**Product**
A rodless pneumatic cylinder with an adjustable external guide: 25 mm bore, 26 inch (660.4 mm) stroke.

**Who needs it, and why**
- A builder of transfer stations that supplies a large appliance manufacturer. Its prices are renegotiated every year, so ours must hold.
- It wants one bought unit that both moves and guides the load.

**Volume and price**
- 6,000 a year
- Factory cost: $95 at most

**Performance**
- Thrust before friction: 294 N at 6 bar
- Load: 590 N down or sideways; 9 N m in roll; 28 N m in pitch or yaw; each alone
- 60 kg on a level axis at up to 0.2 m/s; 2.5 kg at 1.5 m/s
- Soft stop at both ends, set by hand from outside
- Guide play can be taken up on the machine

**Room and mass**
- Length: stroke plus 225 mm at most
- Cross-section, carriage included: 60 mm wide, 75 mm high
- Mass: 2.8 kg at most

**Environment**
- Filtered air, 1 to 8 bar
- -30 to +80 °C, factory dust

**Must fit**
- Ports: 1/8-27 NPT. The customer pipes from the side, the end or below, and on some stations both chambers from one end.
- Load plate: four M5 holes, 45 x 18 mm
- Foot brackets: four M5 holes on a 37 mm square in each end face
- Magnetic switches that slide into a T-groove on either side: mouth 5 mm, inside 10 mm wide. They need 5 mT.

**Our shop and suppliers**
A general pneumatics works with machining, grinding, presswork, welding, plastics and rubber moulding, and assembly. Regular suppliers do castings, forgings, profiles, powder metal, springs, heat treatment and plating. Seals, fasteners and bearings come from stock.

The designer's answer:

## What the load and stroke ask

The bore has 491 mm², which gives 294 N at 6 bar and 393 N at 8 bar. The guide must carry 590 N anywhere along 660 mm. The fast case brings 0.5 x 2.9 kg x 1.5² = 3.3 J to the end stop, carriage included. The slow one brings 0.5 x 60.4 x 0.2² = 1.2 J.

A cylinder with a rod is out: extended, it needs twice the stroke, 1,321 mm, where 885 mm is allowed.

## Getting the force out of the bore

A magnetic coupling through a plain tube seals easily, but a round tube guides nothing. The largest rods that fit beside a 28 mm tube in 60 mm are two of 16 mm. They alone weigh 2.6 kg and sag 5 mm under 590 N at mid-span.

So the barrel is a 6063-T6 extrusion that is also the guide rail, with a 4 mm slot along its top. A yoke reaches through the slot. Air tries to spread the open section, and the bending is greatest opposite the slot, so the underside is a deep hollow section. I estimate 74 MPa and 0.2 mm of slot opening at 8 bar, both still to be tested. At the cushions' 19 bar that grows to as much as 176 MPa, over 6063-T6's least yield strength of 170, so the walls must be thicker or the peak lower.

## Two strips that zip together

An inner strip alone would seal under pressure but sag into the bore without it. I therefore use two. A polyurethane sealing strip lies on 45 degree seats, with its underside continuing the bore. A polyamide cover strip fills a recess in the barrel's top. Its barbed legs hook under a bead on the sealing strip, so the pair clasps the slot's lips with or without air.

Acetal guides on the yoke lead the inner strip 5 mm down and the outer one 3.7 mm up. The piston has the inner strip back on its seats 55 mm from the middle; the seal groove starts at 56.5.

At 80 °C the cover strip outgrows the barrel by about 826 x 60 x 67e-6 = 3.3 mm. It is pinned 3.5 mm stretched, and the sealing strip 7 mm. Creep can use up the cover strip's spare 0.2 mm, so it needs more stretch.

## Fitting it into stroke plus 225

The piston is 133 mm long. Each end adds 2 mm of bumper, 1.5 of collar, 7 of spigot and 23 of cap, which makes 200 mm in all.

The cushion spears stand on the caps and enter the piston. The other way round, each cap would need a well about 32 mm deep, where only 20 mm lies between the spigot's face and the end port. That would add some 24 mm and use up nearly all of the 25 mm to spare. The piston couldn't shrink to pay for it, because the strip's ramp and the seal need its length anyway.

## V grooves instead of a ball rail

A 12 mm steel ball rail would add about 0.5 kg, which only a lighter barrel could make up for. The rail, its blocks and a milled seat 814 mm long would take too much of $95. The price aim therefore decides for 90 degree V grooves, which the extrusion die gives almost free, and two greased polyethylene strips 100 mm long.

Each flank bears over about 2.55 mm, measured square to the load. Down or sideways, 590 N lies on 2 x 2.55 x 100 = 510 mm², or 1.2 MPa. Pitch or yaw of 28 N m peaks at 28,000 / (5.1 x 100² / 6) = 3.3 MPa. Roll of 9 N m makes about 9,000 / 37 / 255 = 0.95 MPa. On 45 degree flanks and at a friction of 0.1, 590 N drags with 83 N.

Four M4 grub screws a side press on a 2.5 mm stainless wire, which spreads their push along the strip.

## Driving the carriage without knocking

The yoke's tongue stands in a pocket of the carriage. At each end a bolt draws a nut up behind a 60 degree wedge and takes out the lengthwise play. A plain fitted tongue would knock at every reversal once worn. The bolts are tightened only until their spring washers lie flat, so the yoke can still find its own height.

The tongue is driven about 28 mm above the bore axis, so 393 N makes 11 N m of tilt. Acetal lands in the bore and two acetal wear strips on the barrel's top take it. The yoke's tightest spot is the corner of the cover strip's passage, at an estimated 71 MPa. The cushion brakes with up to 1.9 x 427 - 294 = 517 N, which makes some 93 MPa, reversed at every stroke. 6063-T6 endures about 70, so the passage needs rounder corners or thicker walls.

## Stopping softly

A 9 mm hollow spear enters a lip seal in the piston and shuts the main exhaust. Trapped air then leaves past a needle with about three turns of adjustment. The full diameter stays in the lip for 26 mm. I estimate a capacity of 4 J at a peak of 19 bar. On the way back the lip lifts and lets air reach the whole piston.

## Air from any side, or from one end

Each cap has side, end and bottom ports to its own chamber. A 4.5 mm gallery in the barrel joins the primary cap's lower side port to the far chamber. At 1.5 m/s the air in it moves at 491 x 1.5 / 15.9 = 46 m/s and loses roughly 0.3 bar along the barrel and more in the bends, so the fastest stations should pipe both ends.

The gallery's O-ring seat is 3.5 mm in radius on a barrel face that reaches only about 3.7, so 0.2 mm of error opens it: the barrel needs a wider face there.

## What 6,000 a year pays for

- Barrel, carriage and yoke are extrusions, since their grooves and passages all run lengthwise. The barrel is extruded with stock in the bore and on the sealing strip's seats, which are machined to size afterwards.
- The caps and the carriage covers are die-cast A380. One casting, cored on both sides, serves both hands of cap and 12,000 pieces a year.
- Piston ends, wear strips and strip guides are moulded acetal; seals and wipers are moulded polyurethane or nitrile.
- Wedges and nuts are sintered steel, pressed to profile.
- Spears and needles are turned.

Screws, pins, O-rings, circlips, plugs and magnets are bought. Two 12 x 2 mm magnets in the yoke work the switches. The unit carries no cables.

## Putting it together, and getting back in

The piston is built up with the sealing strip threaded through it and slid into the barrel. The cover strip follows, then the carriage is lowered over the tongue, and guide strips and wires slide in from the end. The adjusters are turned in until the sideways play is gone. Covers with wipers come next, then the caps. The strips are pinned in one cap, pulled through the other and pinned there. Last, the adjusters are set again with air in the barrel, since pressure spreads the V grooves a little.

Wipers are reached by undoing the carriage covers. Grease goes in through the covers' side screw holes. Changing a strip means opening the caps' red covers.

## Check against the brief

- **Stroke and length:** met, 660.4 mm and stroke plus 200.
- **Cross-section:** met, 51 x 67.5 mm.
- **Mass:** met by estimate, about 2.4 kg.
- **Thrust:** met, 294 N at 6 bar before some 40 N of seal friction.
- **Guide loads:** not shown. What polyethylene bears at 80 °C without undue creep has to be worked out against the 3.3 MPa, and a harder plastic chosen if it's less. Wear and the strips' strength are to be tested; this is the part I trust least.
- **Speeds and soft stops:** to be tested, once barrel and yoke can bear the cushions' peak; 3.3 J against an estimated 4 J.
- **Guide play:** met sideways, missed in height: the 0.1 mm between strip and carriage seat can't be adjusted out. The wire's bed in each guide strip must be narrower than the wire by more than that, so that the wire spreads the strip against its seat. That also clamps the strip there. A trial has to show how narrow the bed can be before the wire no longer goes in, or the adjusters no longer move the strip freely enough.
- **1 to 8 bar:** missed at 1 bar with a full load, otherwise to be tested. At 1 bar, 49 N of thrust barely beats the seals' friction, and can't move a full 590 N load with its 83 N of drag. Still less can it move 28 N m, which press the strips with 2 x 28,000 / (2/3 x 100) = 840 N and so drag with 840 / 590 x 83 = 118 N. Short of a ball rail, that takes (40 + 118) / 49 = 3.2 bar: can the buyer's fully loaded stations count on 4?
- **-30 to +80 °C and dust:** to be tested; the nitrile is a low-temperature grade.
- **Ports, piping from one end, M5 patterns:** met, with 1/8-27 NPT, 45 x 18 mm and 37 x 37 mm; the top speed when piped from one end is to be tested.
- **Switch grooves:** met, for switches up to 44 mm long. The caps close the grooves' ends, so plain grooves would take switches only before a cap is screwed on. Beside the primary cap, each groove's mouth is therefore milled out to 10.2 mm over the last 50 mm, at the cost of one more cut a side. The cutter's round end takes 5.1 mm of that, which leaves 44.9 mm at full width. Switches go in there and slide along to their place.
- **Switch field:** estimated at 7 mT, to be tested.
- **Price:** not shown; all pieces and the assembly must be costed against $95, at prices that hold, before release. The extruded guide, the shared cap casting and the moulded pieces serve it.

Three points stay open. The cover strip bends at every pass, at an estimated four fifths of its fatigue limit; a bending test from -30 to +80 °C must bear that out. The gap between carriage and cap closes to 13 mm, so the station needs a guard, which the buyer has yet to confirm. There is no holding brake, so an upright load drops when the air fails. The brief names a level axis for the 60 kg only, so the buyer must say whether any station stands upright. The instructions must forbid upright use unless the station itself holds the load without air.

I have yet to put these changes into the model that follows: the narrower wire beds, thicker barrel walls or a lower cushion peak, the barrel's wider face at the gallery, the yoke's stronger passage and the cover strip's extra stretch. They hold up every release.

design.py (build123d, millimetres) builds the pieces and their assembly, and ends with product, the parts list, where each made piece names the folder of its shop programs. Its other words: bodies: what moves as one, the first standing still; joins: how the copies of a body hold; joints: a tree, each at 0 in the pose drawn; holds_by: the pair that keeps a setting, or hand, or load; flexible: thin and springy; stops: copies that meet at the end of a range; order: each copy with the way it comes from, and how far; show: about six seconds of the product at work; stands: false if it is held, hung or bolted down; mounted: what a wall, door or bench holds; bends: pressed aside as the other moves; in_place: wound, tied or threaded where it sits; carries: the load of its use; yearly: how many are made in a year; spec: the ratings, loads, sizes and flows of such a product; drives: what moves each axis; tools: tool points with their payload. Part 1 of 2:

FILE: design.py
"""Rodless pneumatic cylinder with an adjustable external guide: 25 mm bore, 26 inch stroke, 1/8 NPT ports."""

import math

from build123d import *


# In every piece x runs along the cylinder, and heights count from the bore axis.
BORE = 25
STROKE = 26 * 25.4
DEAD_LENGTH = 200
AXIS_Z = 28
CARRIAGE_X = -2
SLIP, LEAD = 0.1, 0.4

# Threads: major diameter, pitch, tap drill
NPT = (10, 25.4 / 27, 8.8)
M5 = (5, 0.8, 4.2)
M4 = (4, 0.7, 3.3)
M4_FINE = (4, 0.5, 3.5)
M3 = (3, 0.5, 2.5)
M2_5 = (2.5, 0.45, 2.05)
M2_5_CLEAR, M3_CLEAR, M4_CLEAR = 2.7, 3.4, 4.5
TIE_L, LID_SCREW_L, BOLT_L, SIDE_SCREW_L, GRUB_L, EAR_SCREW_L = 30, 16, 10, 6, 8, 8
CAP_RING, GALLERY_RING, NEEDLE_RING = (22, 2), (5, 1), (6.5, 1.5)  # O-rings, bore and cord

# End caps
CAP_T, CAP_W, CAP_BOW, CAP_R, CAP_EDGE, CAP_BEVEL, CAP_TAPER = 23, 48, 0.8, 3.5, 0.8, 0.6, 0.3
CAP_MID = CAP_W / 2 - AXIS_Z
CAP_TOP = CAP_W - AXIS_Z
PAD_D, PAD_RISE, FOOT_W = 13, 0.2, 16
EJECTORS, EJECTOR_D, EJECTOR_FLOOR = [(-3.7, 5.8), (-3.7, -14.6)], 5.6, 23.2
DIMPLE_Z, DIMPLE_D, DIMPLE = -20.5, 6, 0.3
MOUNT_PITCH, MOUNT_DEPTH = 37, 13
MOUNTS = [(s * MOUNT_PITCH / 2, CAP_MID + t * MOUNT_PITCH / 2) for s in (-1, 1) for t in (-1, 1)]
TIES = [(s * y, z) for s in (-1, 1) for y, z in ((11, 13), (10, -18.5))]
TIE_SINK_D, TIE_SINK, TIE_HEAD, TIE_TAP, TIE_DEPTH = 7.5, 3.3, 2.8, 15, 18  # low heads leave a wall of 2 to the ports
PORT_X, PORT_PITCH, PORT_LEAD = 8 - CAP_T, 16.5, 0.3
PORT_TAP, PORT_DEPTH = 8.4, 9.9  # behind the tap's lead of 1.5 turns stand the 6.9 of full thread that ASME B1.20.1 asks for
PORT_ZS = (CAP_MID + PORT_PITCH / 2, CAP_MID - PORT_PITCH / 2)
PLUG_L, PLUG_KEY, PLUG_SUNK = 6.35, 4.76, 0.1
PASSAGE_D, PASSAGE_X, MAIN_D, LINK_D, OVERRUN = 5, PORT_X + 1.3, 7, 4.5, 1.2
UPPER_DEPTH, END_DEPTH, LOWER_D, LOWER_Z, LOWER_DEPTH, LINK_TOP = 16, 12.8, 6, -10.9, 18, -1
BLIND_D, CORE_DRAFT = 8.2, 3  # the needle's bore as cored, blind on the other hand, and the usual draft of a core
GALLERY_Y, GALLERY_Z, GALLERY_D = -12.5, -11.7, 4.5
LIGHTENERS = [(0, -18), *((s * y, z) for s in (-1, 1) for y, z in ((5.6, -14.6), (15.2, 5.6)))]
LIGHTENER_D, LIGHTENER_DEPTH, GALLERY_CORE_D, GALLERY_CORE = 4.4, 7, 5.3, 9.5
FOOT_POCKETS, FOOT_POCKET = [(-6, -4.8), (-6, 4.8)], 6
KIDNEYS, KIDNEY_R, KIDNEY_W, KIDNEY_DEPTH = [(90, 58), (270, 30)], 7.6, 4, 14
SPIGOT_D, SPIGOT_L, SPIGOT_LEAD = BORE - 0.08, 7, 0.6
GLAND_D, GLAND_X, GLAND_W = 22, 2.2, 2.8  # O-ring seat: 0.5 of squeeze, of which the sealing strip gives back 0.12 at 8 bar
GALLERY_SEAT_D, GALLERY_SEAT = 7, 0.75  # O-ring seat, which the barrel's end face closes all round
CHANNEL_W, CHANNEL_FLOOR, CHANNEL_DRAFT = 10.6, 11.2, 2.5
DOVETAIL_W, DOVETAIL_ANGLE = 13, 60

# Cushions
NEEDLE_X, NEEDLE_Z, NEEDLE_BORE = -5.6, -3.2, 9
NEEDLE_BORE_DEPTH, NEEDLE_TAP, SEAT_DEPTH, ORIFICE_D, BLEED_Y = 8.2, 15.2, 17.5, 2, -8
NEEDLE_SUNK, NEEDLE_HEAD, NEEDLE_SHANK, NEEDLE_STEM, NEEDLE_L = 3.1, 4.2, 10.9, 12.9, 15.4
NEEDLE_HEAD_D, NEEDLE_STEM_D, NEEDLE_TIP_D = NEEDLE_BORE - SLIP, 2.6, 1.2
NEEDLE_GLAND_D, NEEDLE_GLAND_X, NEEDLE_GLAND_W, NEEDLE_SLOT = 6.6, 1.5, 2, 1  # O-ring seat
NEEDLE_RELIEF_D, NEEDLE_RELIEF = 3.2, 1.5
KEEPER_SUNK, KEEPER_T, KEEPER_D, KEEPER_GROOVE = 1.1, 0.8, 9.4, 0.9  # circlip DIN 472 9 x 0.8 and its groove
SPEAR_D, SPEAR_BORE, SPEAR_L, SPEAR_TAPER, SPEAR_TIP_D = 9, 5.5, 34.5, 2.7, 7.4
SOCKET_D, SOCKET_L, SHANK_L, PRESS = 8, 7.5, 6.5, 0.04
BUMPER_D, BUMPER_T, COLLAR_T, BUMPER_SEAT_D = 15, 2, 1.5, 8

# Barrel
BARREL_L = STROKE + DEAD_LENGTH - 2 * CAP_T
TOP, TOP_W, BELLY, BELLY_W = 16.5, 36, -24, 32
VEE_Z, VEE_DEPTH, VEE_ROOT = 11, 3, 1
BAND_W, BAND_H, BAND_Z = 45, 16, -3.2
GROOVE_MOUTH, GROOVE_LIP, GROOVE_W, GROOVE_FLOOR = 5, 1.5, 10, 17
GATE_L, GATE_W, GATE_DEPTH = 50, GROOVE_W + 2 * SLIP, GROOVE_LIP + 1  # here the switches go into their grooves
SLOT_W, SLOT_LEAD, SEAT_HIGH, SEAT_RUN = 4, 0.3, 14.1, 2.7  # the sealing strip's seats lie at 45 degrees
VOID = [(0, -15.3), (4, -14.8, 1), (7.6, -12.9, 1), (8, -15, 1), (6.4, -16.5, 1), (6.4, -20.6, 1)]
RELIEF_W, RELIEF = 20, 1
BORE_LEAD = 0.7

# Strips and their retainers
COVER_W, COVER_T, COVER_PLAY = 10, 0.8, 0.2
COVER_Z = TOP - COVER_T
RIB_W, RIB_Z, BEAD_W, BEAD_Z, ZIP_LEAD, ZIP_BACK = 1.5, 15.55, 2, 15.1, 35, 50  # the sealing strip's rib ends in a bead
LEG_T, LEG_Z, LEG_PLAY, ZIP_BITE = 0.8, 14.25, 0.05, 0.1  # the cover strip's legs hook under it and draw it onto its seats
STRIP_L, STRIP_HOLE = BARREL_L + 2 * 21, 2.6
COVER_STRETCH, SEALING_STRETCH = 3.5, 7  # the strips are pinned so far stretched, and still lie taut at 80 C
RETAINER_Z, RETAINER_TOP, RETAINER_L, RETAINER_X = TOP + SLIP, 19.1, 18.8, -11
GRUB_PITCH, PEG_D, PEG_L, PEG_CORE = 10, 3, 2.2, 1.8
GRUB_XS = (RETAINER_X + GRUB_PITCH / 2, RETAINER_X - GRUB_PITCH / 2)
STRIP_HOLES = [s * (BARREL_L / 2 - x) for s in (-1, 1) for x in GRUB_XS]
CLIP_W, CLIP_T, CLIP_Z = 15, 1.1, RETAINER_TOP
CLIP_TAB_W, CLIP_TAB_SUNK, CLIP_TAB_Z = 12, 0.5, 10.2
TAB_WALL = CLIP_TAB_SUNK + CLIP_T + 2 * SLIP - CAP_T
BARB_W, BARB_TOP, CATCH, NOTCH_Z, NOTCH_W, NOTCH_DEPTH = 5, 11.15, 0.5, 10.9, 1, 0.7
PRY_Z, PRY_W, PRY_L = 9.7, 2, 6
PANEL_L, PANEL_W, PANEL_DEPTH = 19, 10, 0.2

# Yoke and piston
YOKE_L, YOKE_D, HEAD_L, HEAD_W, NECK_W = 61, 24.2, 38, 21, 3.4
HEAD_Z, HEAD_TOP, TONGUE_W, TONGUE_TOP = 17, 24, 9, 30.5
DIP, LIFT, LIFT_ANGLE = 5, 3.7, 5  # how far the yoke leads the strips down and up, and the slope on which the cover strip arches into it
WAY_W, WAY_FLOOR, WAY_EAVES, WAY_PLAY, DECK = 9.8, 6.3, 7.7, 0.4, 7.4  # the sealing strip's passage
COVER_WAY_W, COVER_WAY_Z, COVER_WAY_TOP, LEG_WAY_W, LEG_WAY_Z = 10.6, 18.4, 21.7, 4.6, 17.6  # the cover strip's passage
WEB_W, WEB_Z = 8.8, 16.2  # the web under that passage hangs in the barrel's recess
PLOUGH_L, PLOUGH_W, PLOUGH_Z, PLOUGH_R, PILOT_L = 5, 9.8, WEB_Z, 0.8, 2  # strip guide
EAR_T, EAR_SCREWS, EAR_TAP, EAR_DEPTH = 3, [(-7.9, 21.2), (7.9, 21.2)], 6.5, 8
WEAR_Y, WEAR_W, WEAR_TOP, WEAR_PLAY, WEAR_GAP = 7.9, 2.4, 18.4, 0.15, 0.05
TENON_D, TENON_CORE, TENON_Z, TENON_L, PIN_D, PIN_L, PIN_X = 12, 7, -1.2, 12, 3, 22, 24.5
SOCKET_BORE, YOKE_BORE, PIN_HOLE = TENON_D + 2 * SLIP, 10.6, PIN_D - 0.02
MAGNET_D, MAGNET_T = 12, 2  # two discs, stacked with their poles along the stroke, give 7 mT in the switch grooves
SOCKETS = {-1: TENON_L + 1, 1: YOKE_L / 2 + MAGNET_T}  # the deeper one ends at the magnets' shoulder
PISTON_HALF = DEAD_LENGTH / 2 - CAP_T - SPIGOT_L - COLLAR_T - BUMPER_T
END_L = PISTON_HALF - YOKE_L / 2
LAND_D, LAND_X, WAIST_D = BORE - 0.25, 14, 24  # the acetal land grows by 0.13 at 80 C
CUP_X, CUP_W, CUP_ROOT_D, FLANGE_D, FLANGE_T = 26, 6, 18, 23, 2.5
NOSE_D, MOUTH_D, RECESS_D, RECESS_X, RECESS_W, WELL_D, WELL_X = 16, 11.4, 14, 30.4, 3.6, 10.6, 4
HUB_D, SHELL_D, RIB_ANGLES, RIB_T = 14.8, 20.6, (-20, 45, 90, 135, 200, 270), 2.2
RAMP_L, RAMP_DROP, RAMP_R = 24.5, 4.2, 15
ZIP_X = YOKE_L / 2 + RAMP_L  # here the piston's land has the sealing strip back on its seats
WELL_FOOT_D, CUP_L, LIP_BITE, MOULD_DRAFT = 10, 5.3, 0.4, 0.6

# Carriage
BODY_L, TABLE, TABLE_W, SHOULDER, SHOULDER_W = 101, 39.5, 29.5, 30.5, 35
SKIRT_W, KNEE, HEM = 51, 22, 6.7
INSIDE_W, ROOF, TUNNEL_W, TUNNEL_TOP = 37.4, 17.3, HEAD_W + 1.2, 24.5
TEE_Y, TEE_MOUTH, TEE_LIP, TEE_W, TEE_DEPTH = 9, 4, 1.3, 6.4, 4
LOAD_HOLES = [(s * 22.5, t * TEE_Y) for s in (-1, 1) for t in (-1, 1)]
LOAD_RELIEF_D, LOAD_TAP, LOAD_DEPTH = 6, 11.5, 13
CROSS_XS, CROSS_Z, CROSS_D = (-35, 0, 35), 34.5, 5
ADJUSTER_XS, ADJUSTER_L = (-45, -15, 15, 45), 4
GUIDE_NOSE, GUIDE_HEAD, GUIDE_BACK, GUIDE_H, GUIDE_L, GUIDE_PLAY = 15.3, 18.1, 21, 5.4, BODY_L - 1, 0.04
WIRE_D, WIRE_BACK, BACK_OFF = 2.5, 21.2, 0.5  # each guide strip can back off so far from where it is set
GUIDE_SEAT, SEAT_H = WIRE_BACK + BACK_OFF, GUIDE_H + SLIP
BOLT_X, BOLT_SINK_D, BOLT_SEAT, WASHER_T = 24.5, 6.2, 33, 0.4
POCKET_L, POCKET_W, POCKET_TOP, POCKET_R = 58, 10.6, 31, 2
WEDGE_W, WEDGE_ANGLE, WEDGE_Z, WEDGE_T, WEDGE_TAIL, WEDGE_HOLE = 6.5, 60, 25.3, 1.6, 3.6, 3.8
NUT_Z, NUT_TOP, NUT_TOE = 23.4, 28, 24.8
LID_T, LID_DRAFT, LID_EDGE, LID_WALL = 13.5, 1.5, 0.6, 2.5
LID_SCREWS, LID_SINK_D, LID_SINK, LID_TAP = [(-16, 26.7), (16, 26.7)], 6.4, 3.7, 8
SIDE_SCREW_X, SIDE_SCREW_Z, SIDE_HEAD_D = 4.7, 11.6, 6.7
ARCH_W, ARCH_TOP, ARCH_TOP_W = 41.4, 17.4, 38.6
WIPER_T, WIPER_W, WIPER_TOP, WIPER_FOOT = LID_T - LID_WALL, 40, 21.3, 7.6
WIPER_LIP, WIPER_BITE, WIPER_RELIEF, GREASE_D = 0.6, 0.35, 1.2, 1.5
PRESSER_W, PRESSER_BITE, PRESSER_LEAD = 9, 0.1, 0.5
PRESSER_X = BODY_L / 2 + WIPER_T - WIPER_LIP  # here the wiper's pad has the cover strip back in its recess

LOW = (Align.CENTER, Align.CENTER, Align.MIN)
HIGH = (Align.CENTER, Align.CENTER, Align.MAX)


def slope(degrees):
    return math.tan(math.radians(degrees))


def both_sides(half):
    """A closed outline from its right half, given from the top down."""
    return [*half, *((-y, z) for y, z in reversed(half) if y)][::-1]


def symmetric(half):
    """A face from the right half of its outline; a third number rounds that corner."""
    with BuildSketch() as outline:
        Polygon(*both_sides([p[:2] for p in half]), align=None)
        for y, z, radius in (p for p in half if len(p) == 3):
            fillet([v for v in outline.vertices() if math.hypot(abs(v.X) - y, v.Y - z) < 1e-4], radius)
    return outline.sketch


def turned(profile):
    """A solid about the x axis from (x, radius) points."""
    with BuildPart() as part:
        with BuildSketch():
            Polygon(*profile, align=None)
        revolve(axis=Axis.X)
    return part.part


def hole(at, along, *steps, point=0, lead=0.0):
    """The room of a stepped hole. Each step is (diameter, depth); the mouth may have a lead-in, and the end a drill's point."""
    mouth = steps[0][0] / 2
    profile, start = [(-1, 0), (-1, mouth + lead), *([(0, mouth + lead)] if lead else [])], lead or None
    for d, depth in steps:
        profile += [(x, d / 2) for x in (start, depth) if x is not None]
        start = depth
    profile.append((start + (steps[-1][0] / 2 / slope(point / 2) if point else 0), 0))
    return Plane(at, z_dir=along).location * Rot(0, -90, 0) * turned(profile)


def cored(at, along, d, depth, draft=CORE_DRAFT):
    """The room of a core pin: d at its mouth, with draft and a rounded tip."""
    with BuildPart() as pin:
        with Locations(Plane(at, z_dir=along).location):
            Cone(d / 2, d / 2 - depth * slope(draft), depth, align=LOW)
        fillet(pin.edges().filter_by(GeomType.CIRCLE).sort_by(SortBy.RADIUS)[0], 0.8)
    return pin.part


def chamfered(at, along, d):
    """The room of a 90 degree countersink, d across at the face."""
    return Plane(at, z_dir=along).location * Cone(d / 2, 0, d / 2, align=LOW, mode=Mode.PRIVATE)


def seat(gap=0.0):
    """The right seat of the sealing strip, or a line gap inside it. It runs out into the bore, so that the strip's edge leaves no channel past the seals."""
    y, z = SLOT_W / 2 - gap, SEAT_HIGH - gap / 2
    return [(y, z), (y + SEAT_RUN, z - SEAT_RUN), (y + SEAT_RUN, 0)]


def barrel_section(stock=0.0):
    """With stock in the bore and on the seats."""
    vee, band = VEE_DEPTH + VEE_ROOT / 2, BAND_H / 2
    with BuildSketch() as section:
        add(symmetric([
            (TOP_W / 2, TOP, 0.8), (TOP_W / 2, VEE_Z + vee, 0.5),
            (TOP_W / 2 - VEE_DEPTH, VEE_Z + VEE_ROOT / 2, 0.5), (TOP_W / 2 - VEE_DEPTH, VEE_Z - VEE_ROOT / 2, 0.5),
            (TOP_W / 2, VEE_Z - vee), (TOP_W / 2, VEE_Z - vee - 1.1), (BAND_W / 2, BAND_Z + band, 1.5),
            (BAND_W / 2, BAND_Z + GROOVE_MOUTH / 2, 0.4), (BAND_W / 2 - GROOVE_LIP, BAND_Z + GROOVE_MOUTH / 2, 0.4),
            (BAND_W / 2 - GROOVE_LIP, BAND_Z + GROOVE_W / 2, 0.5), (GROOVE_FLOOR, BAND_Z + GROOVE_W / 2, 0.8),
            (GROOVE_FLOOR, BAND_Z - GROOVE_W / 2, 0.8), (BAND_W / 2 - GROOVE_LIP, BAND_Z - GROOVE_W / 2, 0.5),
            (BAND_W / 2 - GROOVE_LIP, BAND_Z - GROOVE_MOUTH / 2, 0.4), (BAND_W / 2, BAND_Z - GROOVE_MOUTH / 2, 0.4),
            (BAND_W / 2, BAND_Z - band, 1), (BELLY_W / 2, BAND_Z - band - 1, 1), (BELLY_W / 2, BELLY, 1),
            (RELIEF_W / 2 + RELIEF, BELLY, 1), (RELIEF_W / 2, BELLY + RELIEF, 1)]))
        Circle(BORE / 2 - stock, mode=Mode.SUBTRACT)
        # The slot, with the cover strip's recess above and the sealing strip's seats below
        add(symmetric([(COVER_W / 2 + COVER_PLAY, TOP + 1), (COVER_W / 2 + COVER_PLAY, COVER_Z), (SLOT_W / 2 + SLOT_LEAD, COVER_Z),
                       (SLOT_W / 2 - stock, COVER_Z - SLOT_LEAD), *seat(stock)]), mode=Mode.SUBTRACT)
        # The gallery has an idle twin, which keeps the section symmetric
        with Locations((GALLERY_Y, GALLERY_Z), (-GALLERY_Y, GALLERY_Z)):
            Circle(GALLERY_D / 2, mode=Mode.SUBTRACT)
        add(symmetric(VOID), mode=Mode.SUBTRACT)
    return section.sketch


def make_barrel():
    with BuildPart() as barrel:
        extrude(Plane.YZ * barrel_section(), BARREL_L / 2, both=True)
        for s in (-1, 1):
            add(chamfered((s * BARREL_L / 2, 0, 0), (-s, 0, 0), BORE + 2 * BORE_LEAD), mode=Mode.SUBTRACT)
            # Beside the primary cap each switch groove is milled open to its full width
            with BuildSketch(Plane.XZ.offset(s * BAND_W / 2)):
                with Locations((-BARREL_L / 2, BAND_Z)):
                    SlotOverall(2 * GATE_L, GATE_W)
            extrude(amount=GATE_DEPTH, both=True, mode=Mode.SUBTRACT)
            for y, z in TIES:
                add(hole((s * BARREL_L / 2, y, z), (-s, 0, 0), (M4[0], TIE_TAP), (M4[2], TIE_DEPTH), point=118), mode=Mode.SUBTRACT)
    return barrel.part


def under_bead(y, bite=0.0):
    """A point of the slope on which bead and barb bear."""
    return y, BEAD_Z + bite + (y - BEAD_W / 2) / slope(ZIP_BACK)


def sealing_section():
    crest = BEAD_W / 2 - (RIB_Z - BEAD_Z) * slope(ZIP_LEAD)
    with BuildSketch() as section:
        add(symmetric([(crest, RIB_Z, 0.3), under_bead(BEAD_W / 2), under_bead(RIB_W / 2), (RIB_W / 2, SEAT_HIGH), *seat()]))
        Circle(BORE / 2, mode=Mode.SUBTRACT)
    return section.sketch


def cover_section():
    """Its barbed legs lead into the slot and over the bead. Zipped together, the two strips clasp the barrel's lips, with or without air."""
    inner, tip = BEAD_W / 2 + LEG_PLAY, LEG_Z + (BEAD_W / 2 + LEG_PLAY - RIB_W / 2) / slope(ZIP_LEAD)
    return symmetric([(COVER_W / 2, TOP), (COVER_W / 2, COVER_Z), (inner + LEG_T, COVER_Z), (inner + LEG_T, LEG_Z + SLOT_LEAD), (inner + LEG_T - SLOT_LEAD, LEG_Z),
                      (inner, LEG_Z), (RIB_W / 2, tip), under_bead(RIB_W / 2, ZIP_BITE), under_bead(inner, ZIP_BITE), (inner, COVER_Z)])


def pinned_strip(section):
    """A strip as it is stretched between the caps, with the holes for its four screws.
    It is drawn straight, as extruded, without the wave that travels with the yoke (see strip_way) and the tails that are trimmed off"""
    with BuildPart() as strip:
        extrude(Plane.YZ * section, STRIP_L / 2, both=True)
        with Locations(*((x, 0) for x in STRIP_HOLES)):
            Cylinder(STRIP_HOLE / 2, CAP_TOP, align=LOW, mode=Mode.SUBTRACT)
    return strip.part


def make_sealing_strip():
    return pinned_strip(sealing_section())


def make_cover_strip():
    return pinned_strip(cover_section())


def strip_way(z, shift, width, home, angle=0):
    """The room beyond a strip's face that lies at z at the end of the yoke's head, shifted by so much from its seat. It falls from there at that angle, and returns in two arcs to the seat at home."""
    run, beyond = home - HEAD_L / 2, z + math.copysign(BORE / 2, shift)
    with BuildPart() as way:
        with BuildSketch(Plane.XZ):
            with BuildLine():
                first = TangentArc((0, z), (run / 2, z - shift / 2 - run * slope(angle) / 8), tangent=(1, -slope(angle)))
                TangentArc(first @ 1, (run, z - shift), tangent=first % 1)
                Polyline((run, z - shift), (run, beyond), (-HEAD_L / 2, beyond), (-HEAD_L / 2, z), (0, z))
            make_face()
        extrude(amount=width / 2, both=True)
    return way.part


def cap_outline(shrink=0.0):
    corner = CAP_W / 2 - CAP_BOW - shrink
    with BuildSketch() as outline:
        with BuildLine():
            for turn in range(0, 360, 90):
                crown = CAP_W / 2 - shrink + (PAD_RISE if turn == 90 else -PAD_RISE)
                ThreePointArc([Vector(p).rotate(Axis.Z, turn) + (0, CAP_MID) for p in ((corner, -corner), (crown, 0), (corner, corner))])
        make_face()
        fillet(outline.vertices(), CAP_R)
    return outline.sketch


def cap_block(stock=0.0):
    """The cap's outside without its spigot and foot, with stock on the inner face. Both hands come from this one casting."""
    with BuildPart() as cap:
        loft([Plane.YZ.offset(x) * cap_outline(shrink) for x, shrink in ((stock, CAP_BEVEL + stock), (-CAP_BEVEL, 0), (-CAP_T, CAP_TAPER))], ruled=True)
        fillet(cap.faces().sort_by(Axis.X)[0].edges(), CAP_EDGE)
        # On either side a flat pad round the ports, and two ejector marks
        with BuildSketch(Plane.XZ):
            with Locations((PORT_X, CAP_MID)):
                SlotCenterToCenter(PORT_PITCH, PAD_D, rotation=90)
            with Locations(((PORT_X + stock) / 2, NEEDLE_Z - 1)):
                Rectangle(stock - PORT_X, PAD_D)
        extrude(amount=CAP_W / 2, both=True)
        for side in (-1, 1):
            with Locations(*(Plane((x, side * EJECTOR_FLOOR, z), z_dir=(0, side, 0)).location for x, z in EJECTORS)):
                Cylinder(EJECTOR_D / 2, 2, align=LOW, mode=Mode.SUBTRACT)
    return cap.part


def strip_channel():
    """The room in the cap's top for the strips' ends, their retainer and its cover."""
    high = CAP_TOP + 2
    with BuildPart() as room:
        with BuildSketch(Plane.YZ):
            add(symmetric([(CHANNEL_W / 2 + (high - CHANNEL_FLOOR) * slope(CHANNEL_DRAFT), high), (CHANNEL_W / 2, CHANNEL_FLOOR)]))
            Circle(SPIGOT_D / 2, mode=Mode.SUBTRACT)
        extrude(amount=CAP_T + 1, both=True)
        for x, length, width, floor in ((0, 2 * CAP_T + 2, CLIP_W, CLIP_Z), (0, 2 * (CLIP_T + 2 * SLIP), CLIP_W, RETAINER_Z),
                                        (-CAP_T, 2 * (CAP_T + TAB_WALL), CLIP_TAB_W, CLIP_TAB_Z - 2 * SLIP)):
            with Locations((x, 0, floor)):
                Box(length, width + 2 * SLIP, high - floor, align=LOW)
    return room.part


def side_cores(side):
    """The cored holes of one side: two ports with the start of their passages, and the needle's bore. On the side that isn't machined they stay blind."""
    def pin(x, z, start, d, end):
        return cored((x, side * (CAP_W / 2 + SLIP - start), z), (0, -side, 0), d, end - start, 2)

    return [pin(NEEDLE_X, NEEDLE_Z, 0, BLIND_D, NEEDLE_BORE_DEPTH - 0.5), pin(NEEDLE_X, NEEDLE_Z, NEEDLE_BORE_DEPTH - 1, M4_FINE[2] - 0.2, SEAT_DEPTH - 1),
            pin(PORT_X, PORT_ZS[0], 0, NPT[2] - 0.1, UPPER_DEPTH), pin(PORT_X, PORT_ZS[1], 0, NPT[2] - 0.1, PORT_DEPTH),
            pin(PORT_X, LOWER_Z, 0, LOWER_D - 0.1, LOWER_DEPTH)]


def lighteners():
    """Cored from the inner side: five holes behind the barrel's end, the start of the gallery for either hand, and two kidneys in the spigot."""
    with BuildPart() as kidneys:
        with BuildSketch(Plane.YZ.offset(SPIGOT_L + 1)):
            for middle, half in KIDNEYS:
                SlotArc(Edge.make_circle(KIDNEY_R, start_angle=middle - half, end_angle=middle + half), KIDNEY_W)
        extrude(amount=-KIDNEY_DEPTH - 1, taper=2.5)
        fillet(kidneys.edges().group_by(Axis.X)[0], 0.7)
    return [*kidneys.solids(), *(cored((1, s * GALLERY_Y, GALLERY_Z), (-1, 0, 0), GALLERY_CORE_D, GALLERY_CORE + 1, 2) for s in (-1, 1)),
            *(cored((1, y, z), (-1, 0, 0), LIGHTENER_D, LIGHTENER_DEPTH + 1, 4) for y, z in LIGHTENERS)]


def foot_pockets():
    return [cored((x, y, -AXIS_Z - 1), (0, 0, 1), LIGHTENER_D + 0.4, FOOT_POCKET + 1, 4) for x, y in FOOT_POCKETS]


def dimple():
    """The shallow round mark low in the outer face."""
    return Pos(-CAP_T, 0, DIMPLE_Z) * turned([(0, 0), (0, DIMPLE_D / 2), (DIMPLE, DIMPLE_D / 2 - DIMPLE), (DIMPLE, 0)])


def dovetail(length, width, flank=DOVETAIL_ANGLE):
    """A dovetail with round ends, as its cutter leaves them."""
    with BuildPart() as tail:
        with BuildSketch(Plane.XY.offset(RETAINER_Z)):
            SlotOverall(length, width)
        extrude(amount=RETAINER_TOP - RETAINER_Z, taper=90 - flank)
    return tail.part


PORTS = [*(((PORT_X, -CAP_W / 2, z), (0, 1, 0)) for z in PORT_ZS), ((-CAP_T, 0, 0), (1, 0, 0)), ((PORT_X, 0, -AXIS_Z), (0, 0, 1))]


def end_cap(lower_depth):
    """A cap for the -x end. The upper side port, the end port and the bottom port feed its own chamber. The lower side port meets the gallery, and is drilled on to lower_depth."""
    side = -CAP_W / 2
    with BuildPart() as cap:
        add(cap_block())
        with Locations((0, 0, -AXIS_Z)):
            Box(CAP_T, FOOT_W, 2, align=(Align.MAX, Align.CENTER, Align.MIN))
        add(strip_channel(), mode=Mode.SUBTRACT)
        # The dovetail ends blind, so that the strips can't drag their retainer out
        with Locations((RETAINER_X - CAP_T / 2, 0, 0)):
            add(dovetail(RETAINER_L + CAP_T + SLIP, DOVETAIL_W), mode=Mode.SUBTRACT)
        # The notch for the retainer cover's barb, and one below it that lets a screwdriver behind the tab
        with BuildSketch(Plane.YZ.offset(-CAP_T)):
            with Locations((0, NOTCH_Z)):
                SlotCenterToCenter(BARB_W + NOTCH_W, NOTCH_W)
            with Locations((0, PRY_Z)):
                SlotOverall(PRY_L, PRY_W)
        extrude(amount=CAP_T + TAB_WALL + NOTCH_DEPTH, mode=Mode.SUBTRACT)
        add(turned([(0, 0), (0, SPIGOT_D / 2), (GLAND_X, SPIGOT_D / 2), (GLAND_X, GLAND_D / 2), (GLAND_X + GLAND_W, GLAND_D / 2),
                    (GLAND_X + GLAND_W, SPIGOT_D / 2), (SPIGOT_L - SPIGOT_LEAD, SPIGOT_D / 2), (SPIGOT_L, SPIGOT_D / 2 - SPIGOT_LEAD), (SPIGOT_L, 0)]))
        rooms = [*side_cores(1), *lighteners(), *foot_pockets(), dimple()]
        rooms += [hole((x, 0, RETAINER_TOP), (0, 0, -1), (STRIP_HOLE, GRUB_L)) for x in GRUB_XS]
        # Screws into the barrel, and the holes for foot brackets
        rooms += [hole((-CAP_T, y, z), (1, 0, 0), (TIE_SINK_D, TIE_SINK), (M4_CLEAR, CAP_T)) for y, z in TIES]
        rooms += [hole((-CAP_T, y, z), (1, 0, 0), (M5[0], MOUNT_DEPTH), (M5[2], CAP_T)) for y, z in MOUNTS]
        # Ports, main passage and gallery
        rooms += [hole(at, along, (NPT[0], PORT_TAP), (NPT[2], PORT_DEPTH), point=140, lead=PORT_LEAD) for at, along in PORTS]
        rooms.append(hole((PORT_TAP - CAP_T, 0, 0), (1, 0, 0), (NPT[2], END_DEPTH - PORT_TAP), point=140))
        rooms.append(hole((PORT_X, side + PORT_TAP, PORT_ZS[0]), (0, 1, 0), (NPT[2], UPPER_DEPTH - PORT_TAP), point=140))
        rooms += [hole((x, side, z), (0, 1, 0), (d, depth), point=140) for x, z, d, depth in ((PASSAGE_X, PORT_ZS[0], PASSAGE_D, OVERRUN - side), (PORT_X, LOWER_Z, LOWER_D, lower_depth))]
        rooms.append(hole((SPIGOT_L, 0, 0), (-1, 0, 0), (SOCKET_D, SOCKET_L), (MAIN_D, SPIGOT_L + CAP_T - PORT_TAP), lead=PORT_LEAD))
        rooms.append(hole((0, GALLERY_Y, GALLERY_Z), (-1, 0, 0), (GALLERY_SEAT_D, GALLERY_SEAT), (GALLERY_D, -PORT_X), point=140))
        rooms.append(hole((PASSAGE_X, 0, PORT_TAP - AXIS_Z), (0, 0, 1), (LINK_D, LINK_TOP + AXIS_Z - PORT_TAP), point=140))
        # Cushion path: bleed hole, needle chamber, seat, orifice
        rooms.append(hole((NEEDLE_X, side, NEEDLE_Z), (0, 1, 0), (NEEDLE_BORE, NEEDLE_BORE_DEPTH), (M4_FINE[0], NEEDLE_TAP),
                          (M4_FINE[2], SEAT_DEPTH), (ORIFICE_D, -side - OVERRUN), point=140, lead=PORT_LEAD))
        rooms.append(facing((NEEDLE_X, side + KEEPER_SUNK + KEEPER_T, NEEDLE_Z), (0, -1, 0)) * make_ring(KEEPER_D, 0, KEEPER_GROOVE))
        rooms.append(hole((SPIGOT_L, BLEED_Y, NEEDLE_Z), (-1, 0, 0), (ORIFICE_D, SPIGOT_L - NEEDLE_X), point=140))
        for room in rooms:
            add(room, mode=Mode.SUBTRACT)
    return cap.part


PRIMARY_LOWER, SECONDARY_LOWER = LOWER_DEPTH, CAP_W / 2 + OVERRUN


def make_primary_cap():
    """Its lower side port feeds only the gallery, and so the far chamber: both chambers can be piped at this end."""
    return end_cap(PRIMARY_LOWER)


def make_secondary_cap():
    """The other hand. Here the lower cross passage leads the gallery on into the cap's own chamber; its mouth stays plugged."""
    with BuildPart() as cap:
        add(mirror(end_cap(SECONDARY_LOWER), Plane.YZ, mode=Mode.PRIVATE))
    return cap.part


def make_cushion_spear():
    """Its collar seats on the spigot and backs the whole bumper, which lies in the groove ahead of it."""
    shank, groove = (SOCKET_D + PRESS) / 2, COLLAR_T + BUMPER_T + SLIP
    return turned([(-SHANK_L, SPEAR_BORE / 2), (SPEAR_L, SPEAR_BORE / 2), (SPEAR_L, SPEAR_TIP_D / 2), (SPEAR_L - SPEAR_TAPER, SPEAR_D / 2),
                   (groove, SPEAR_D / 2), (groove, BUMPER_SEAT_D / 2), (COLLAR_T, BUMPER_SEAT_D / 2), (COLLAR_T, BUMPER_D / 2), (0, BUMPER_D / 2),
                   (0, shank), (1 - SHANK_L, shank), (-SHANK_L, shank - 0.3)])


def make_bumper():
    bore = BUMPER_SEAT_D / 2 - 2 * SLIP
    return turned([(0, bore), (BUMPER_T, bore), (BUMPER_T, BUMPER_D / 2 - SLIP), (0, BUMPER_D / 2)])


def make_cushion_screw():
    head, gland, thread = NEEDLE_HEAD_D / 2, NEEDLE_GLAND_D / 2, M4_FINE[0] / 2
    with BuildPart() as screw:
        add(turned([(0, 0), (NEEDLE_L, 0), (NEEDLE_L, NEEDLE_TIP_D / 2), (NEEDLE_STEM, NEEDLE_STEM_D / 2), (NEEDLE_SHANK, NEEDLE_STEM_D / 2),
                    (NEEDLE_SHANK, thread - 0.4), (NEEDLE_SHANK - 0.4, thread), (NEEDLE_HEAD + NEEDLE_RELIEF, thread),
                    (NEEDLE_HEAD + NEEDLE_RELIEF, NEEDLE_RELIEF_D / 2), (NEEDLE_HEAD, NEEDLE_RELIEF_D / 2), (NEEDLE_HEAD, head - 0.3), (NEEDLE_HEAD - 0.3, head),
                    (NEEDLE_GLAND_X + NEEDLE_GLAND_W, head), (NEEDLE_GLAND_X + NEEDLE_GLAND_W, gland), (NEEDLE_GLAND_X, gland), (NEEDLE_GLAND_X, head), (0, head)]))
        Box(2 * NEEDLE_SLOT, NEEDLE_SLOT, NEEDLE_BORE, mode=Mode.SUBTRACT)
    return screw.part


def retainer_plate():
    with BuildPart() as plate:
        add(dovetail(RETAINER_L, DOVETAIL_W - SLIP))
        add(dovetail(RETAINER_L - 0.5, DOVETAIL_W - SLIP - 0.5, 90), mode=Mode.INTERSECT)
    return plate.part


def make_strip_retainer():
    """Slides to the end of the cap's dovetail. Its two grub screws pass as pins through both strips, bottom in holes of the cap, and jack it tight."""
    with BuildPart() as retainer:
        add(retainer_plate())
        with Locations((-GRUB_PITCH / 2, 0), (GRUB_PITCH / 2, 0)):
            Cylinder(M2_5[0] / 2, CAP_TOP, align=LOW, mode=Mode.SUBTRACT)
        Cylinder(PEG_D / 2, CAP_TOP, align=LOW, mode=Mode.SUBTRACT)
    return retainer.part


def make_retainer_cover():
    with BuildPart() as clip:
        with Locations((-CAP_T / 2, 0, CLIP_Z)):
            Box(CAP_T, CLIP_W, CLIP_T, align=LOW)
        with Locations((-CLIP_T / 2, 0, CLIP_Z)):
            Box(CLIP_T, CLIP_W, CLIP_Z - RETAINER_Z, align=HIGH)
        with BuildSketch(Plane.XY.offset(CLIP_Z)):
            with Locations((-CAP_T + CLIP_TAB_SUNK + CLIP_T / 2, 0)):
                Rectangle(CLIP_T, CLIP_TAB_W)
        extrude(amount=CLIP_TAB_Z - CLIP_Z, taper=MOULD_DRAFT)
        # The tab's barb snaps into a notch of the cap
        with BuildSketch(Plane.XZ):
            root, tip = TAB_WALL - LEAD, TAB_WALL + CATCH
            Polygon((root, CLIP_TAB_Z), (tip, BARB_TOP - SLIP), (tip, BARB_TOP), (root, BARB_TOP), align=None)
        extrude(amount=BARB_W / 2, both=True)
        with Locations((RETAINER_X, 0, CLIP_Z)):
            Cylinder(PEG_D / 2 + PRESS, PEG_L, align=HIGH)
        chamfer(clip.edges().filter_by(GeomType.CIRCLE).sort_by(Axis.Z)[0], 0.3)
        add(cored((RETAINER_X, 0, CLIP_Z - PEG_L), (0, 0, 1), PEG_CORE, PEG_L, MOULD_DRAFT), mode=Mode.SUBTRACT)
        with Locations((-CAP_T / 2, 0, CLIP_Z + CLIP_T)):
            Box(PANEL_L, PANEL_W, PANEL_DEPTH, align=HIGH, mode=Mode.SUBTRACT)
    return clip.part


def yoke_section():
    with BuildSketch() as section:
        Circle(YOKE_D / 2)
        add(symmetric([(TONGUE_W / 2, TONGUE_TOP, 1), (TONGUE_W / 2, HEAD_TOP, 0.4), (HEAD_W / 2, HEAD_TOP, 1), (HEAD_W / 2, HEAD_Z),
                       (WEB_W / 2 + HEAD_Z - WEB_Z, HEAD_Z, 1), (WEB_W / 2, WEB_Z, 0.5), (NECK_W / 2, WEB_Z, 0.8), *seat((SLOT_W - NECK_W) / 2)]))
        # The passages of the sealing strip and of the cover strip, which the strips cross without touching
        rib = BEAD_W / 2 + WAY_PLAY
        add(symmetric([(rib, RIB_Z - DIP + WAY_PLAY, 0.6), (rib, SEAT_HIGH - DIP + 2 * WAY_PLAY, 0.6), (WAY_W / 2, WAY_EAVES, 0.5), (WAY_W / 2, WAY_FLOOR, 0.5)]), mode=Mode.SUBTRACT)
        add(symmetric([(COVER_WAY_W / 2, COVER_WAY_TOP, 0.5), (COVER_WAY_W / 2, COVER_WAY_Z, 0.4), (LEG_WAY_W / 2, COVER_WAY_Z, 0.3), (LEG_WAY_W / 2, LEG_WAY_Z, 0.4)]), mode=Mode.SUBTRACT)
        with Locations((0, TENON_Z)):
            Circle(YOKE_BORE / 2, mode=Mode.SUBTRACT)
        with Locations((-WEAR_Y, WEAR_TOP), (WEAR_Y, WEAR_TOP)):
            Rectangle(WEAR_W + 2 * WEAR_PLAY, WEAR_TOP - TOP, align=(Align.CENTER, Align.MAX), mode=Mode.SUBTRACT)
    return section.sketch


def make_yoke():
    with BuildPart() as yoke:
        extrude(Plane.YZ * yoke_section(), YOKE_L / 2, both=True)
        for s, depth in SOCKETS.items():
            with Locations((s * YOKE_L / 2, 0, DECK)):
                Box(YOKE_L - HEAD_L, BORE, TABLE, align=LOW, mode=Mode.SUBTRACT)
            add(hole((s * YOKE_L / 2, 0, TENON_Z), (-s, 0, 0), (SOCKET_BORE, depth), lead=LEAD), mode=Mode.SUBTRACT)
            add(hole((s * PIN_X, -BORE / 2, TENON_Z), (0, 1, 0), (PIN_HOLE, BORE)), mode=Mode.SUBTRACT)
            for y, z in EAR_SCREWS:
                add(hole((s * HEAD_L / 2, y, z), (-s, 0, 0), (M2_5[0], EAR_TAP), (M2_5[2], EAR_DEPTH), point=118), mode=Mode.SUBTRACT)
    return yoke.part


def make_strip_guide():
    """A plough on the end of the yoke's head. Its rails lift the cover strip by the flanges, clear of the barbs, into one flat arch, and its keel leads the sealing strip down."""
    with BuildPart() as guide:
        nose = symmetric([(PLOUGH_W / 2, COVER_WAY_TOP), (PLOUGH_W / 2, PLOUGH_Z, 0.5), (NECK_W / 2, PLOUGH_Z, 0.5), (NECK_W / 2, DECK)])
        extrude(Plane.YZ * nose, PLOUGH_L, dir=(1, 0, 0), taper=MOULD_DRAFT)
        # The ears take the screws and shut the wear strips in; the rails reach back into the passage as pilots
        extrude(Plane.YZ * symmetric([(HEAD_W / 2, HEAD_TOP, 1), (HEAD_W / 2, HEAD_Z, 0.5)]), EAR_T, dir=(1, 0, 0))
        with Locations((0, 0, COVER_WAY_Z + SLIP)):
            Box(PILOT_L, COVER_WAY_W - 3 * SLIP, COVER_WAY_TOP - COVER_WAY_Z, align=(Align.MAX, Align.CENTER, Align.MIN))
        for way in ((COVER_Z + LIFT, LIFT, COVER_WAY_W, PRESSER_X, LIFT_ANGLE), (LEG_WAY_Z, LIFT, LEG_WAY_W, PRESSER_X, LIFT_ANGLE), (RIB_Z - DIP, -DIP, WAY_W, ZIP_X)):
            add(strip_way(*way), mode=Mode.SUBTRACT)
        tips = guide.faces().sort_by(Axis.X)[-1].edges().filter_by(Axis.Y).group_by(Axis.Z)
        fillet(tips[0] + tips[-1], PLOUGH_R)
        chamfer(guide.edges().group_by(Axis.X)[0].filter_by(Axis.Y), 0.3)
        for y, z in EAR_SCREWS:
            add(hole((0, y, z), (1, 0, 0), (M2_5_CLEAR, EAR_T)), mode=Mode.SUBTRACT)
    return guide.part


def make_wear_strip():
    """Lies in a groove under the yoke's head and runs on the barrel's top. With the piston's lands it takes the moment of the thrust."""
    end = HEAD_L / 2 - WEAR_PLAY
    with BuildPart() as strip:
        extrude(Plane.XZ * symmetric([(end, WEAR_TOP, 0.3), (end, TOP + WEAR_GAP, 0.4)]), WEAR_W / 2, both=True)
    return strip.part


def piston_end_rooms():
    """What the mould's rear core leaves free: the strip's ramp, and the pockets between the hub and the bearing shell."""
    tilt = math.degrees(math.atan2(RAMP_DROP, RAMP_L))
    with BuildSketch() as channel:
        with Locations((0, BORE / 2)):
            Rectangle(WAY_W, BORE - 2 * WAY_FLOOR)
    with BuildPart() as rooms:
        extrude(Plane.YZ * channel.sketch, RAMP_L + 0.8, taper=MOULD_DRAFT)
        with Locations(Pos(RAMP_L, 0, LAND_D / 2) * Rot(0, -tilt, 0) * Pos(0, 0, -RAMP_R)):
            Cylinder(RAMP_R, 3 * RAMP_L, rotation=(0, 90, 0), mode=Mode.SUBTRACT)
        with BuildSketch(Plane.YZ) as pockets:
            Circle(SHELL_D / 2)
            add(channel.sketch)
            Circle(HUB_D / 2, mode=Mode.SUBTRACT)
            with Locations(*(Rot(0, 0, angle) for angle in RIB_ANGLES)):
                Rectangle(BORE, RIB_T, align=(Align.MIN, Align.CENTER), mode=Mode.SUBTRACT)
            fillet([v for v in pockets.vertices() if math.hypot(v.X, v.Y, v.Z) < SHELL_D / 2 + SLIP], 0.8)
        extrude(amount=CUP_X - FLANGE_T, taper=MOULD_DRAFT)
    return rooms.part


def piston_tenon():
    with BuildPart() as tenon:
        with Locations(Pos(0, 0, TENON_Z) * Rot(0, -90, 0)):
            Cone(TENON_D / 2, TENON_D / 2 - TENON_L * slope(MOULD_DRAFT), TENON_L, align=LOW)
        chamfer(tenon.edges().filter_by(GeomType.CIRCLE).sort_by(Axis.X)[0], 0.6)
        add(cored((-TENON_L, 0, TENON_Z), (1, 0, 0), TENON_CORE, TENON_L + 1, MOULD_DRAFT), mode=Mode.SUBTRACT)
    return tenon.part


def nose_notches():
    """Let the air past the bumper when the piston starts."""
    return Pos(END_L, 0, 0) * Box(2, NOSE_D + 2, 3, mode=Mode.PRIVATE)


def piston_end_nose():
    flange = CUP_X + CUP_W
    return [(END_L, NOSE_D / 2), (flange + FLANGE_T, NOSE_D / 2 + 1), (flange + FLANGE_T, FLANGE_D / 2 - 1), (flange + 1, FLANGE_D / 2 - SLIP)]


def piston_end_waist():
    return [(LAND_X - 1, WAIST_D / 2 + LAND_X * slope(MOULD_DRAFT)), (0, WAIST_D / 2)]


def make_piston_end():
    flange = CUP_X + CUP_W
    with BuildPart() as end:
        add(turned([(0, 0), (WELL_X, 0), (WELL_X, WELL_FOOT_D / 2), (RECESS_X, WELL_D / 2), (RECESS_X, RECESS_D / 2), (RECESS_X + RECESS_W, RECESS_D / 2),
                    (RECESS_X + RECESS_W, MOUTH_D / 2), (END_L, MOUTH_D / 2), *piston_end_nose(), (flange, FLANGE_D / 2), (flange, CUP_ROOT_D / 2),
                    (CUP_X, CUP_ROOT_D / 2), (CUP_X, LAND_D / 2), (LAND_X - 0.5, LAND_D / 2), *piston_end_waist()]))
        add(piston_end_rooms(), mode=Mode.SUBTRACT)
        add(piston_tenon())
        add(nose_notches(), mode=Mode.SUBTRACT)
        add(hole((PIN_X - YOKE_L / 2, -TENON_D, TENON_Z), (0, 1, 0), (PIN_D + SLIP, 2 * TENON_D)), mode=Mode.SUBTRACT)
    return end.part


def make_piston_seal():
    """A cup whose lips open toward +x, drawn as moulded."""
    root, bore = CUP_ROOT_D / 2, BORE / 2
    return turned([(0, root + 0.1), (CUP_L, root - LIP_BITE), (CUP_L, root + 0.6), (2.4, root + 1.3), (2.4, bore - 1.4),
                   (CUP_L, bore - 0.6), (CUP_L, bore + LIP_BITE), (0, bore - 0.3)])


def make_cushion_seal():
    """Its lip points out of the piston: trapped air shuts it on the spear, supply air lifts it."""
    rim, lip, long = RECESS_D / 2 + 0.25, SPEAR_D / 2 - 2 * SLIP, RECESS_W - 2 * SLIP
    return turned([(0, WELL_D / 2 - 0.2), (long, lip), (long, lip + 0.8), (long / 2, lip + 1.3), (long / 2, rim - 1.1), (long, rim - 1), (long, rim), (0, rim - SLIP / 2)])


def saddle_outline():
    """The outside of the carriage and of its covers."""
    return symmetric([(TABLE_W / 2, TABLE, 1.1), (TABLE_W / 2, SHOULDER, 0.5), (SHOULDER_W / 2, SHOULDER, 1.5), (SKIRT_W / 2, KNEE, 4), (SKIRT_W / 2, HEM, 1.1)])

def carriage_section(stock=0.0):
    """With stock in the seats of the guide strips."""
    guide, floor = SEAT_H / 2 - stock, GUIDE_SEAT - stock
    with BuildSketch() as section:
        add(saddle_outline())
        add(symmetric([(TUNNEL_W / 2, TUNNEL_TOP, 1), (TUNNEL_W / 2, ROOF, 0.5), (INSIDE_W / 2, ROOF, 0.6), (INSIDE_W / 2, VEE_Z + guide, 0.3),
                       (floor, VEE_Z + guide), (floor, VEE_Z - guide), (INSIDE_W / 2, VEE_Z - guide, 0.3), (INSIDE_W / 2, 0)]), mode=Mode.SUBTRACT)
        with Locations((-TEE_Y, 0), (TEE_Y, 0)):
            add(symmetric([(TEE_MOUTH / 2, TABLE + 1), (TEE_MOUTH / 2, TABLE - TEE_LIP, 0.4), (TEE_W / 2, TABLE - TEE_LIP, 0.4), (TEE_W / 2, TABLE - TEE_DEPTH, 0.4)]), mode=Mode.SUBTRACT)
    return section.sketch


def make_carriage():
    with BuildPart() as carriage:
        extrude(Plane.YZ * carriage_section(), BODY_L / 2, both=True)
        with BuildSketch(Plane.XY.offset(ROOF)):
            RectangleRounded(POCKET_L, POCKET_W, POCKET_R)
        extrude(amount=POCKET_TOP - ROOF, mode=Mode.SUBTRACT)
        with BuildSketch(Plane.XY.offset(TUNNEL_TOP)):
            RectangleRounded(POCKET_L + 2 * LEAD, POCKET_W + 2 * LEAD, POCKET_R + LEAD)
        extrude(amount=2 * LEAD, taper=45, mode=Mode.SUBTRACT)
        rooms = [hole((x, y, TABLE), (0, 0, -1), (LOAD_RELIEF_D, TEE_DEPTH), (M5[0], LOAD_TAP), (M5[2], LOAD_DEPTH), point=140) for x, y in LOAD_HOLES]
        rooms += [hole((x, -SKIRT_W / 2, CROSS_Z), (0, 1, 0), (CROSS_D, SKIRT_W)) for x in CROSS_XS]
        for s in (-1, 1):
            rooms += [chamfered((x, s * TABLE_W / 2, CROSS_Z), (0, -s, 0), CROSS_D + 2 * PORT_LEAD) for x in CROSS_XS]
            rooms.append(hole((s * BOLT_X, 0, TABLE), (0, 0, -1), (BOLT_SINK_D, TABLE - BOLT_SEAT), (M3_CLEAR, TABLE - TUNNEL_TOP), lead=PORT_LEAD))
            rooms += [hole((x, s * SKIRT_W / 2, VEE_Z), (0, -s, 0), (M4[0], SKIRT_W / 2 - GUIDE_BACK), lead=PORT_LEAD) for x in ADJUSTER_XS]
            rooms += [hole((s * BODY_L / 2, y, z), (-s, 0, 0), (M3[0], LID_TAP), (M3[2], LID_TAP + 2), point=118) for y, z in LID_SCREWS]
        for room in rooms:
            add(room, mode=Mode.SUBTRACT)
    return carriage.part


def guide_section(stock=0.0):
    """The +y strip, about the height of the V groove. Its head fills the whole flanks; its shank, with stock, has a bed for the wire."""
    apex, barb = TOP_W / 2 - VEE_DEPTH - VEE_ROOT / 2 + GUIDE_PLAY, TOP_W / 2 - SLIP
    half = [(GUIDE_NOSE, GUIDE_NOSE - apex), (barb, barb - apex), (GUIDE_HEAD, barb - apex), (GUIDE_HEAD, GUIDE_H / 2 + stock), (GUIDE_BACK, GUIDE_H / 2 + stock)]
    with BuildSketch() as section:
        Polygon(*((y, -z) for y, z in half), *reversed(half), align=None)
        with Locations((WIRE_BACK, 0)):
            SlotCenterToCenter(WIRE_D, WIRE_D, mode=Mode.SUBTRACT)
    return section.sketch


def make_guide_strip():
    with BuildPart() as strip:
        extrude(Plane.YZ * guide_section(), GUIDE_L / 2, both=True)
    return strip.part


def make_guide_wire():
    with BuildPart() as wire:
        Cylinder(WIRE_D / 2, GUIDE_L, rotation=(0, 90, 0))
    return wire.part


def on_slope(z):
    """A point of the slope that wedge and nut share, about their bolt."""
    return HEAD_L / 2 - BOLT_X + WEDGE_T + (z - WEDGE_Z) / slope(WEDGE_ANGLE), z


def rounded_side(*corners):
    with BuildSketch() as side:
        Polygon(*corners, align=None)
        fillet(side.vertices(), 0.4)
    return side.sketch


def wedge_side():
    """It hangs on the bolt by its tail, and bears on the pocket's roof and the tongue's end."""
    face, tail = HEAD_L / 2 - BOLT_X, POCKET_TOP - WEDGE_T
    return rounded_side((face, WEDGE_Z), on_slope(WEDGE_Z), on_slope(tail), (WEDGE_TAIL, tail), (WEDGE_TAIL, POCKET_TOP), (face, POCKET_TOP))


def nut_side():
    """Its back slides up the pocket's end."""
    back = POCKET_L / 2 - BOLT_X
    return rounded_side((on_slope(NUT_TOE)[0], NUT_Z), (back, NUT_Z), (back, NUT_TOP), on_slope(NUT_TOP), on_slope(NUT_TOE))


def make_clamp_wedge():
    with BuildPart() as wedge:
        extrude(Plane.XZ * wedge_side(), WEDGE_W / 2, both=True)
        Cylinder(WEDGE_HOLE / 2, TABLE, align=LOW, mode=Mode.SUBTRACT)
    return wedge.part


def make_cone_nut():
    with BuildPart() as nut:
        extrude(Plane.XZ * nut_side(), WEDGE_W / 2, both=True)
        Cylinder(M3[0] / 2, TABLE, align=LOW, mode=Mode.SUBTRACT)
    return nut.part


def lid_block():
    with BuildPart() as block:
        extrude(Plane.YZ * saddle_outline(), LID_T, dir=(1, 0, 0), taper=LID_DRAFT)
        fillet(block.faces().sort_by(Axis.X)[-1].edges(), LID_EDGE)
    return block.part


def lid_inner_rooms():
    """Cored from the carriage's side: the hollow of the top and the wiper's seat. The skirts beside the seat stop the guide strips and their wires."""
    top = TABLE_W / 2 - LID_WALL
    with BuildPart() as rooms:
        hollow = symmetric([(top, TABLE - LID_WALL, 2), (top, SHOULDER + 1, 2), (top - 2, SHOULDER - 1, 2), (top - 2, WIPER_TOP + LID_WALL - 0.5, 2)])
        extrude(Plane.YZ * hollow, LID_T - LID_WALL, dir=(1, 0, 0), taper=CORE_DRAFT)
        fillet(rooms.faces().sort_by(Axis.X)[-1].edges(), 0.8)
        extrude(Plane.YZ * symmetric([(WIPER_W / 2, WIPER_TOP, 1.5), (WIPER_W / 2, 0)]), WIPER_T, dir=(1, 0, 0), taper=CORE_DRAFT)
    return rooms.part


def lid_arch():
    """The way over the barrel, cored from the outer side."""
    with BuildPart() as arch:
        outline = symmetric([(ARCH_TOP_W / 2, ARCH_TOP, 1.5), (ARCH_TOP_W / 2, 15.2, 1), (ARCH_W / 2, 13.8, 1.5), (ARCH_W / 2, 0)])
        extrude(Plane.YZ.offset(LID_T) * outline, LID_T - WIPER_T, dir=(-1, 0, 0), taper=CORE_DRAFT)
    return arch.part


def lid_sinks():
    """The seats of the two screw heads, which open through the shoulders."""
    with BuildPart() as sinks:
        with BuildSketch(Plane.YZ.offset(LID_T - LID_SINK)):
            for y, z in LID_SCREWS:
                SlotCenterPoint((y + math.copysign(2, y), z + 3), (y, z), LID_SINK_D)
        extrude(amount=LID_SINK, taper=-CORE_DRAFT)
    return sinks.part


SIDE_Y = SKIRT_W / 2 - SIDE_SCREW_X * slope(LID_DRAFT)


def make_carriage_cover():
    with BuildPart() as lid:
        add(lid_block())
        rooms = [lid_inner_rooms(), lid_arch(), lid_sinks(), *(hole((0, y, z), (1, 0, 0), (M3_CLEAR, LID_T)) for y, z in LID_SCREWS)]
        for s in (-1, 1):
            rooms.append(hole((SIDE_SCREW_X, s * SKIRT_W / 2, SIDE_SCREW_Z), (0, -s, 0), (M3[0], 6)))
            rooms.append(chamfered((SIDE_SCREW_X, s * (SIDE_Y + 0.5), SIDE_SCREW_Z), (0, -s, 0), SIDE_HEAD_D + 1))
        for room in rooms:
            add(room, mode=Mode.SUBTRACT)
    return lid.part


def wiper_opening(gap, side):
    """The barrel's top and V grooves with gap to spare, and its upper edges with side to spare."""
    edge, root = TOP_W / 2 + side, TOP_W / 2 - VEE_DEPTH + gap + 0.6
    flank = TOP_W / 2 - VEE_DEPTH - VEE_ROOT / 2 + gap * math.sqrt(2)
    return symmetric([(edge, TOP + gap, 0.6), *((y, VEE_Z + s * (y - flank)) for y, s in ((edge, 1), (root, 1), (root, -1), (edge, -1))), (edge, 0)])


def wiper_relief():
    """The room behind the lip, which holds the guides' grease, less the curved pad that zips the cover strip home."""
    lip = WIPER_T - WIPER_LIP
    with BuildPart() as relief:
        extrude(Plane.YZ * wiper_opening(WIPER_RELIEF, WIPER_RELIEF / 2), lip, dir=(1, 0, 0))
        with BuildSketch(Plane.XZ):
            with BuildLine():
                pad = TangentArc((lip, TOP), (0, TOP + PRESSER_LEAD), tangent=(-1, 0))
                Polyline(pad @ 1, (0, WIPER_TOP), (lip, WIPER_TOP), pad @ 0)
            make_face()
        extrude(amount=PRESSER_W / 2, both=True, mode=Mode.SUBTRACT)
    return relief.part


def grease_hole(side, depth=SKIRT_W / 2):
    """The room of a pin on the side screw's axis, from the root of the V groove outward."""
    return hole((SIDE_SCREW_X, side * GUIDE_NOSE, SIDE_SCREW_Z), (0, side, 0), (GREASE_D, depth))


def make_wiper():
    """Its thin lip folds over on the barrel; ahead of the pad, where it can't fold, it bites less.
    The tips of the side screws hold it in the cover and shut the holes through which the guides are greased."""
    with BuildPart() as wiper:
        extrude(Plane.YZ * symmetric([(WIPER_W / 2, WIPER_TOP, 1.5), (WIPER_W / 2, WIPER_FOOT)]), WIPER_T, dir=(1, 0, 0), taper=CORE_DRAFT)
        add([wiper_relief(), grease_hole(-1), grease_hole(1)], mode=Mode.SUBTRACT)
        with BuildSketch(Plane.YZ.offset(WIPER_T)):
            add(wiper_opening(-WIPER_BITE, -SLIP))
            Rectangle(PRESSER_W, TOP - PRESSER_BITE, align=(Align.CENTER, Align.MIN))
        extrude(amount=-WIPER_T, mode=Mode.SUBTRACT)
    return wiper.part


# Bought parts, each along z
def screw(profile, top, key, depth):
    with BuildPart() as part:
        add(Rot(0, -90, 0) * turned(profile))
        with BuildSketch(Plane.XY.offset(top)):
            RegularPolygon(key / 2, 6, major_radius=False)
        extrude(amount=-depth, mode=Mode.SUBTRACT)
    return part.part


def cap_screw(d, length, head, high, key):
    tip, edge = 0.12 * d, 0.1 * d
    return screw([(-length, 0), (high, 0), (high, head / 2 - edge), (high - edge, head / 2), (0, head / 2), (0, d / 2), (tip - length, d / 2), (-length, d / 2 - tip)], high, key, 0.55 * high)


def grub_screw(d, length, key, depth):
    tip = min(0.12 * d, 0.6)
    return screw([(-length, 0), (0, 0), (0, d / 2), (tip - length, d / 2), (-length, d / 2 - tip)], 0, key, depth)


def make_side_screw():
    tip, shank = -SIDE_SCREW_L, M3[0] / 2
    return screw([(tip, 0), (0, 0), (0, SIDE_HEAD_D / 2), (shank - SIDE_HEAD_D / 2, shank), (tip + 0.3, shank), (tip, shank - 0.3)], 0, 2, 1.3)


def make_circlip():
    """DIN 472, as it sits in its groove."""
    lugs = [(3.1, -1.6), (3.1, 1.6)]
    with BuildPart() as clip:
        with BuildSketch():
            Circle(KEEPER_D / 2)
            with Locations((0.25, 0)):
                Circle(3.65, mode=Mode.SUBTRACT)
            with Locations((KEEPER_D / 2, 0)):
                Rectangle(KEEPER_D / 2, 3.2, mode=Mode.SUBTRACT)
            with Locations(*lugs):
                Circle(1)
                Circle(0.5, mode=Mode.SUBTRACT)
        extrude(amount=KEEPER_T)
    return clip.part


def make_ring(outside, bore, thickness):
    with BuildPart() as ring:
        Cylinder(outside / 2, thickness, align=LOW)
        if bore:
            Cylinder(bore / 2, thickness, align=LOW, mode=Mode.SUBTRACT)
    return ring.part


def make_o_ring(bore, cord):
    with BuildPart() as ring:
        Torus((bore + cord) / 2, cord / 2)
    return ring.part


def facing(at, way):
    """Puts a part's z axis along that way."""
    return Plane(at, z_dir=way).location


def tapped(thread, at, along, depth, start=0):
    return {"male": False, "d": thread[0], "pitch": thread[1], "from": list(Vector(at) + Vector(along) * start), "to": list(Vector(at) + Vector(along) * depth)}
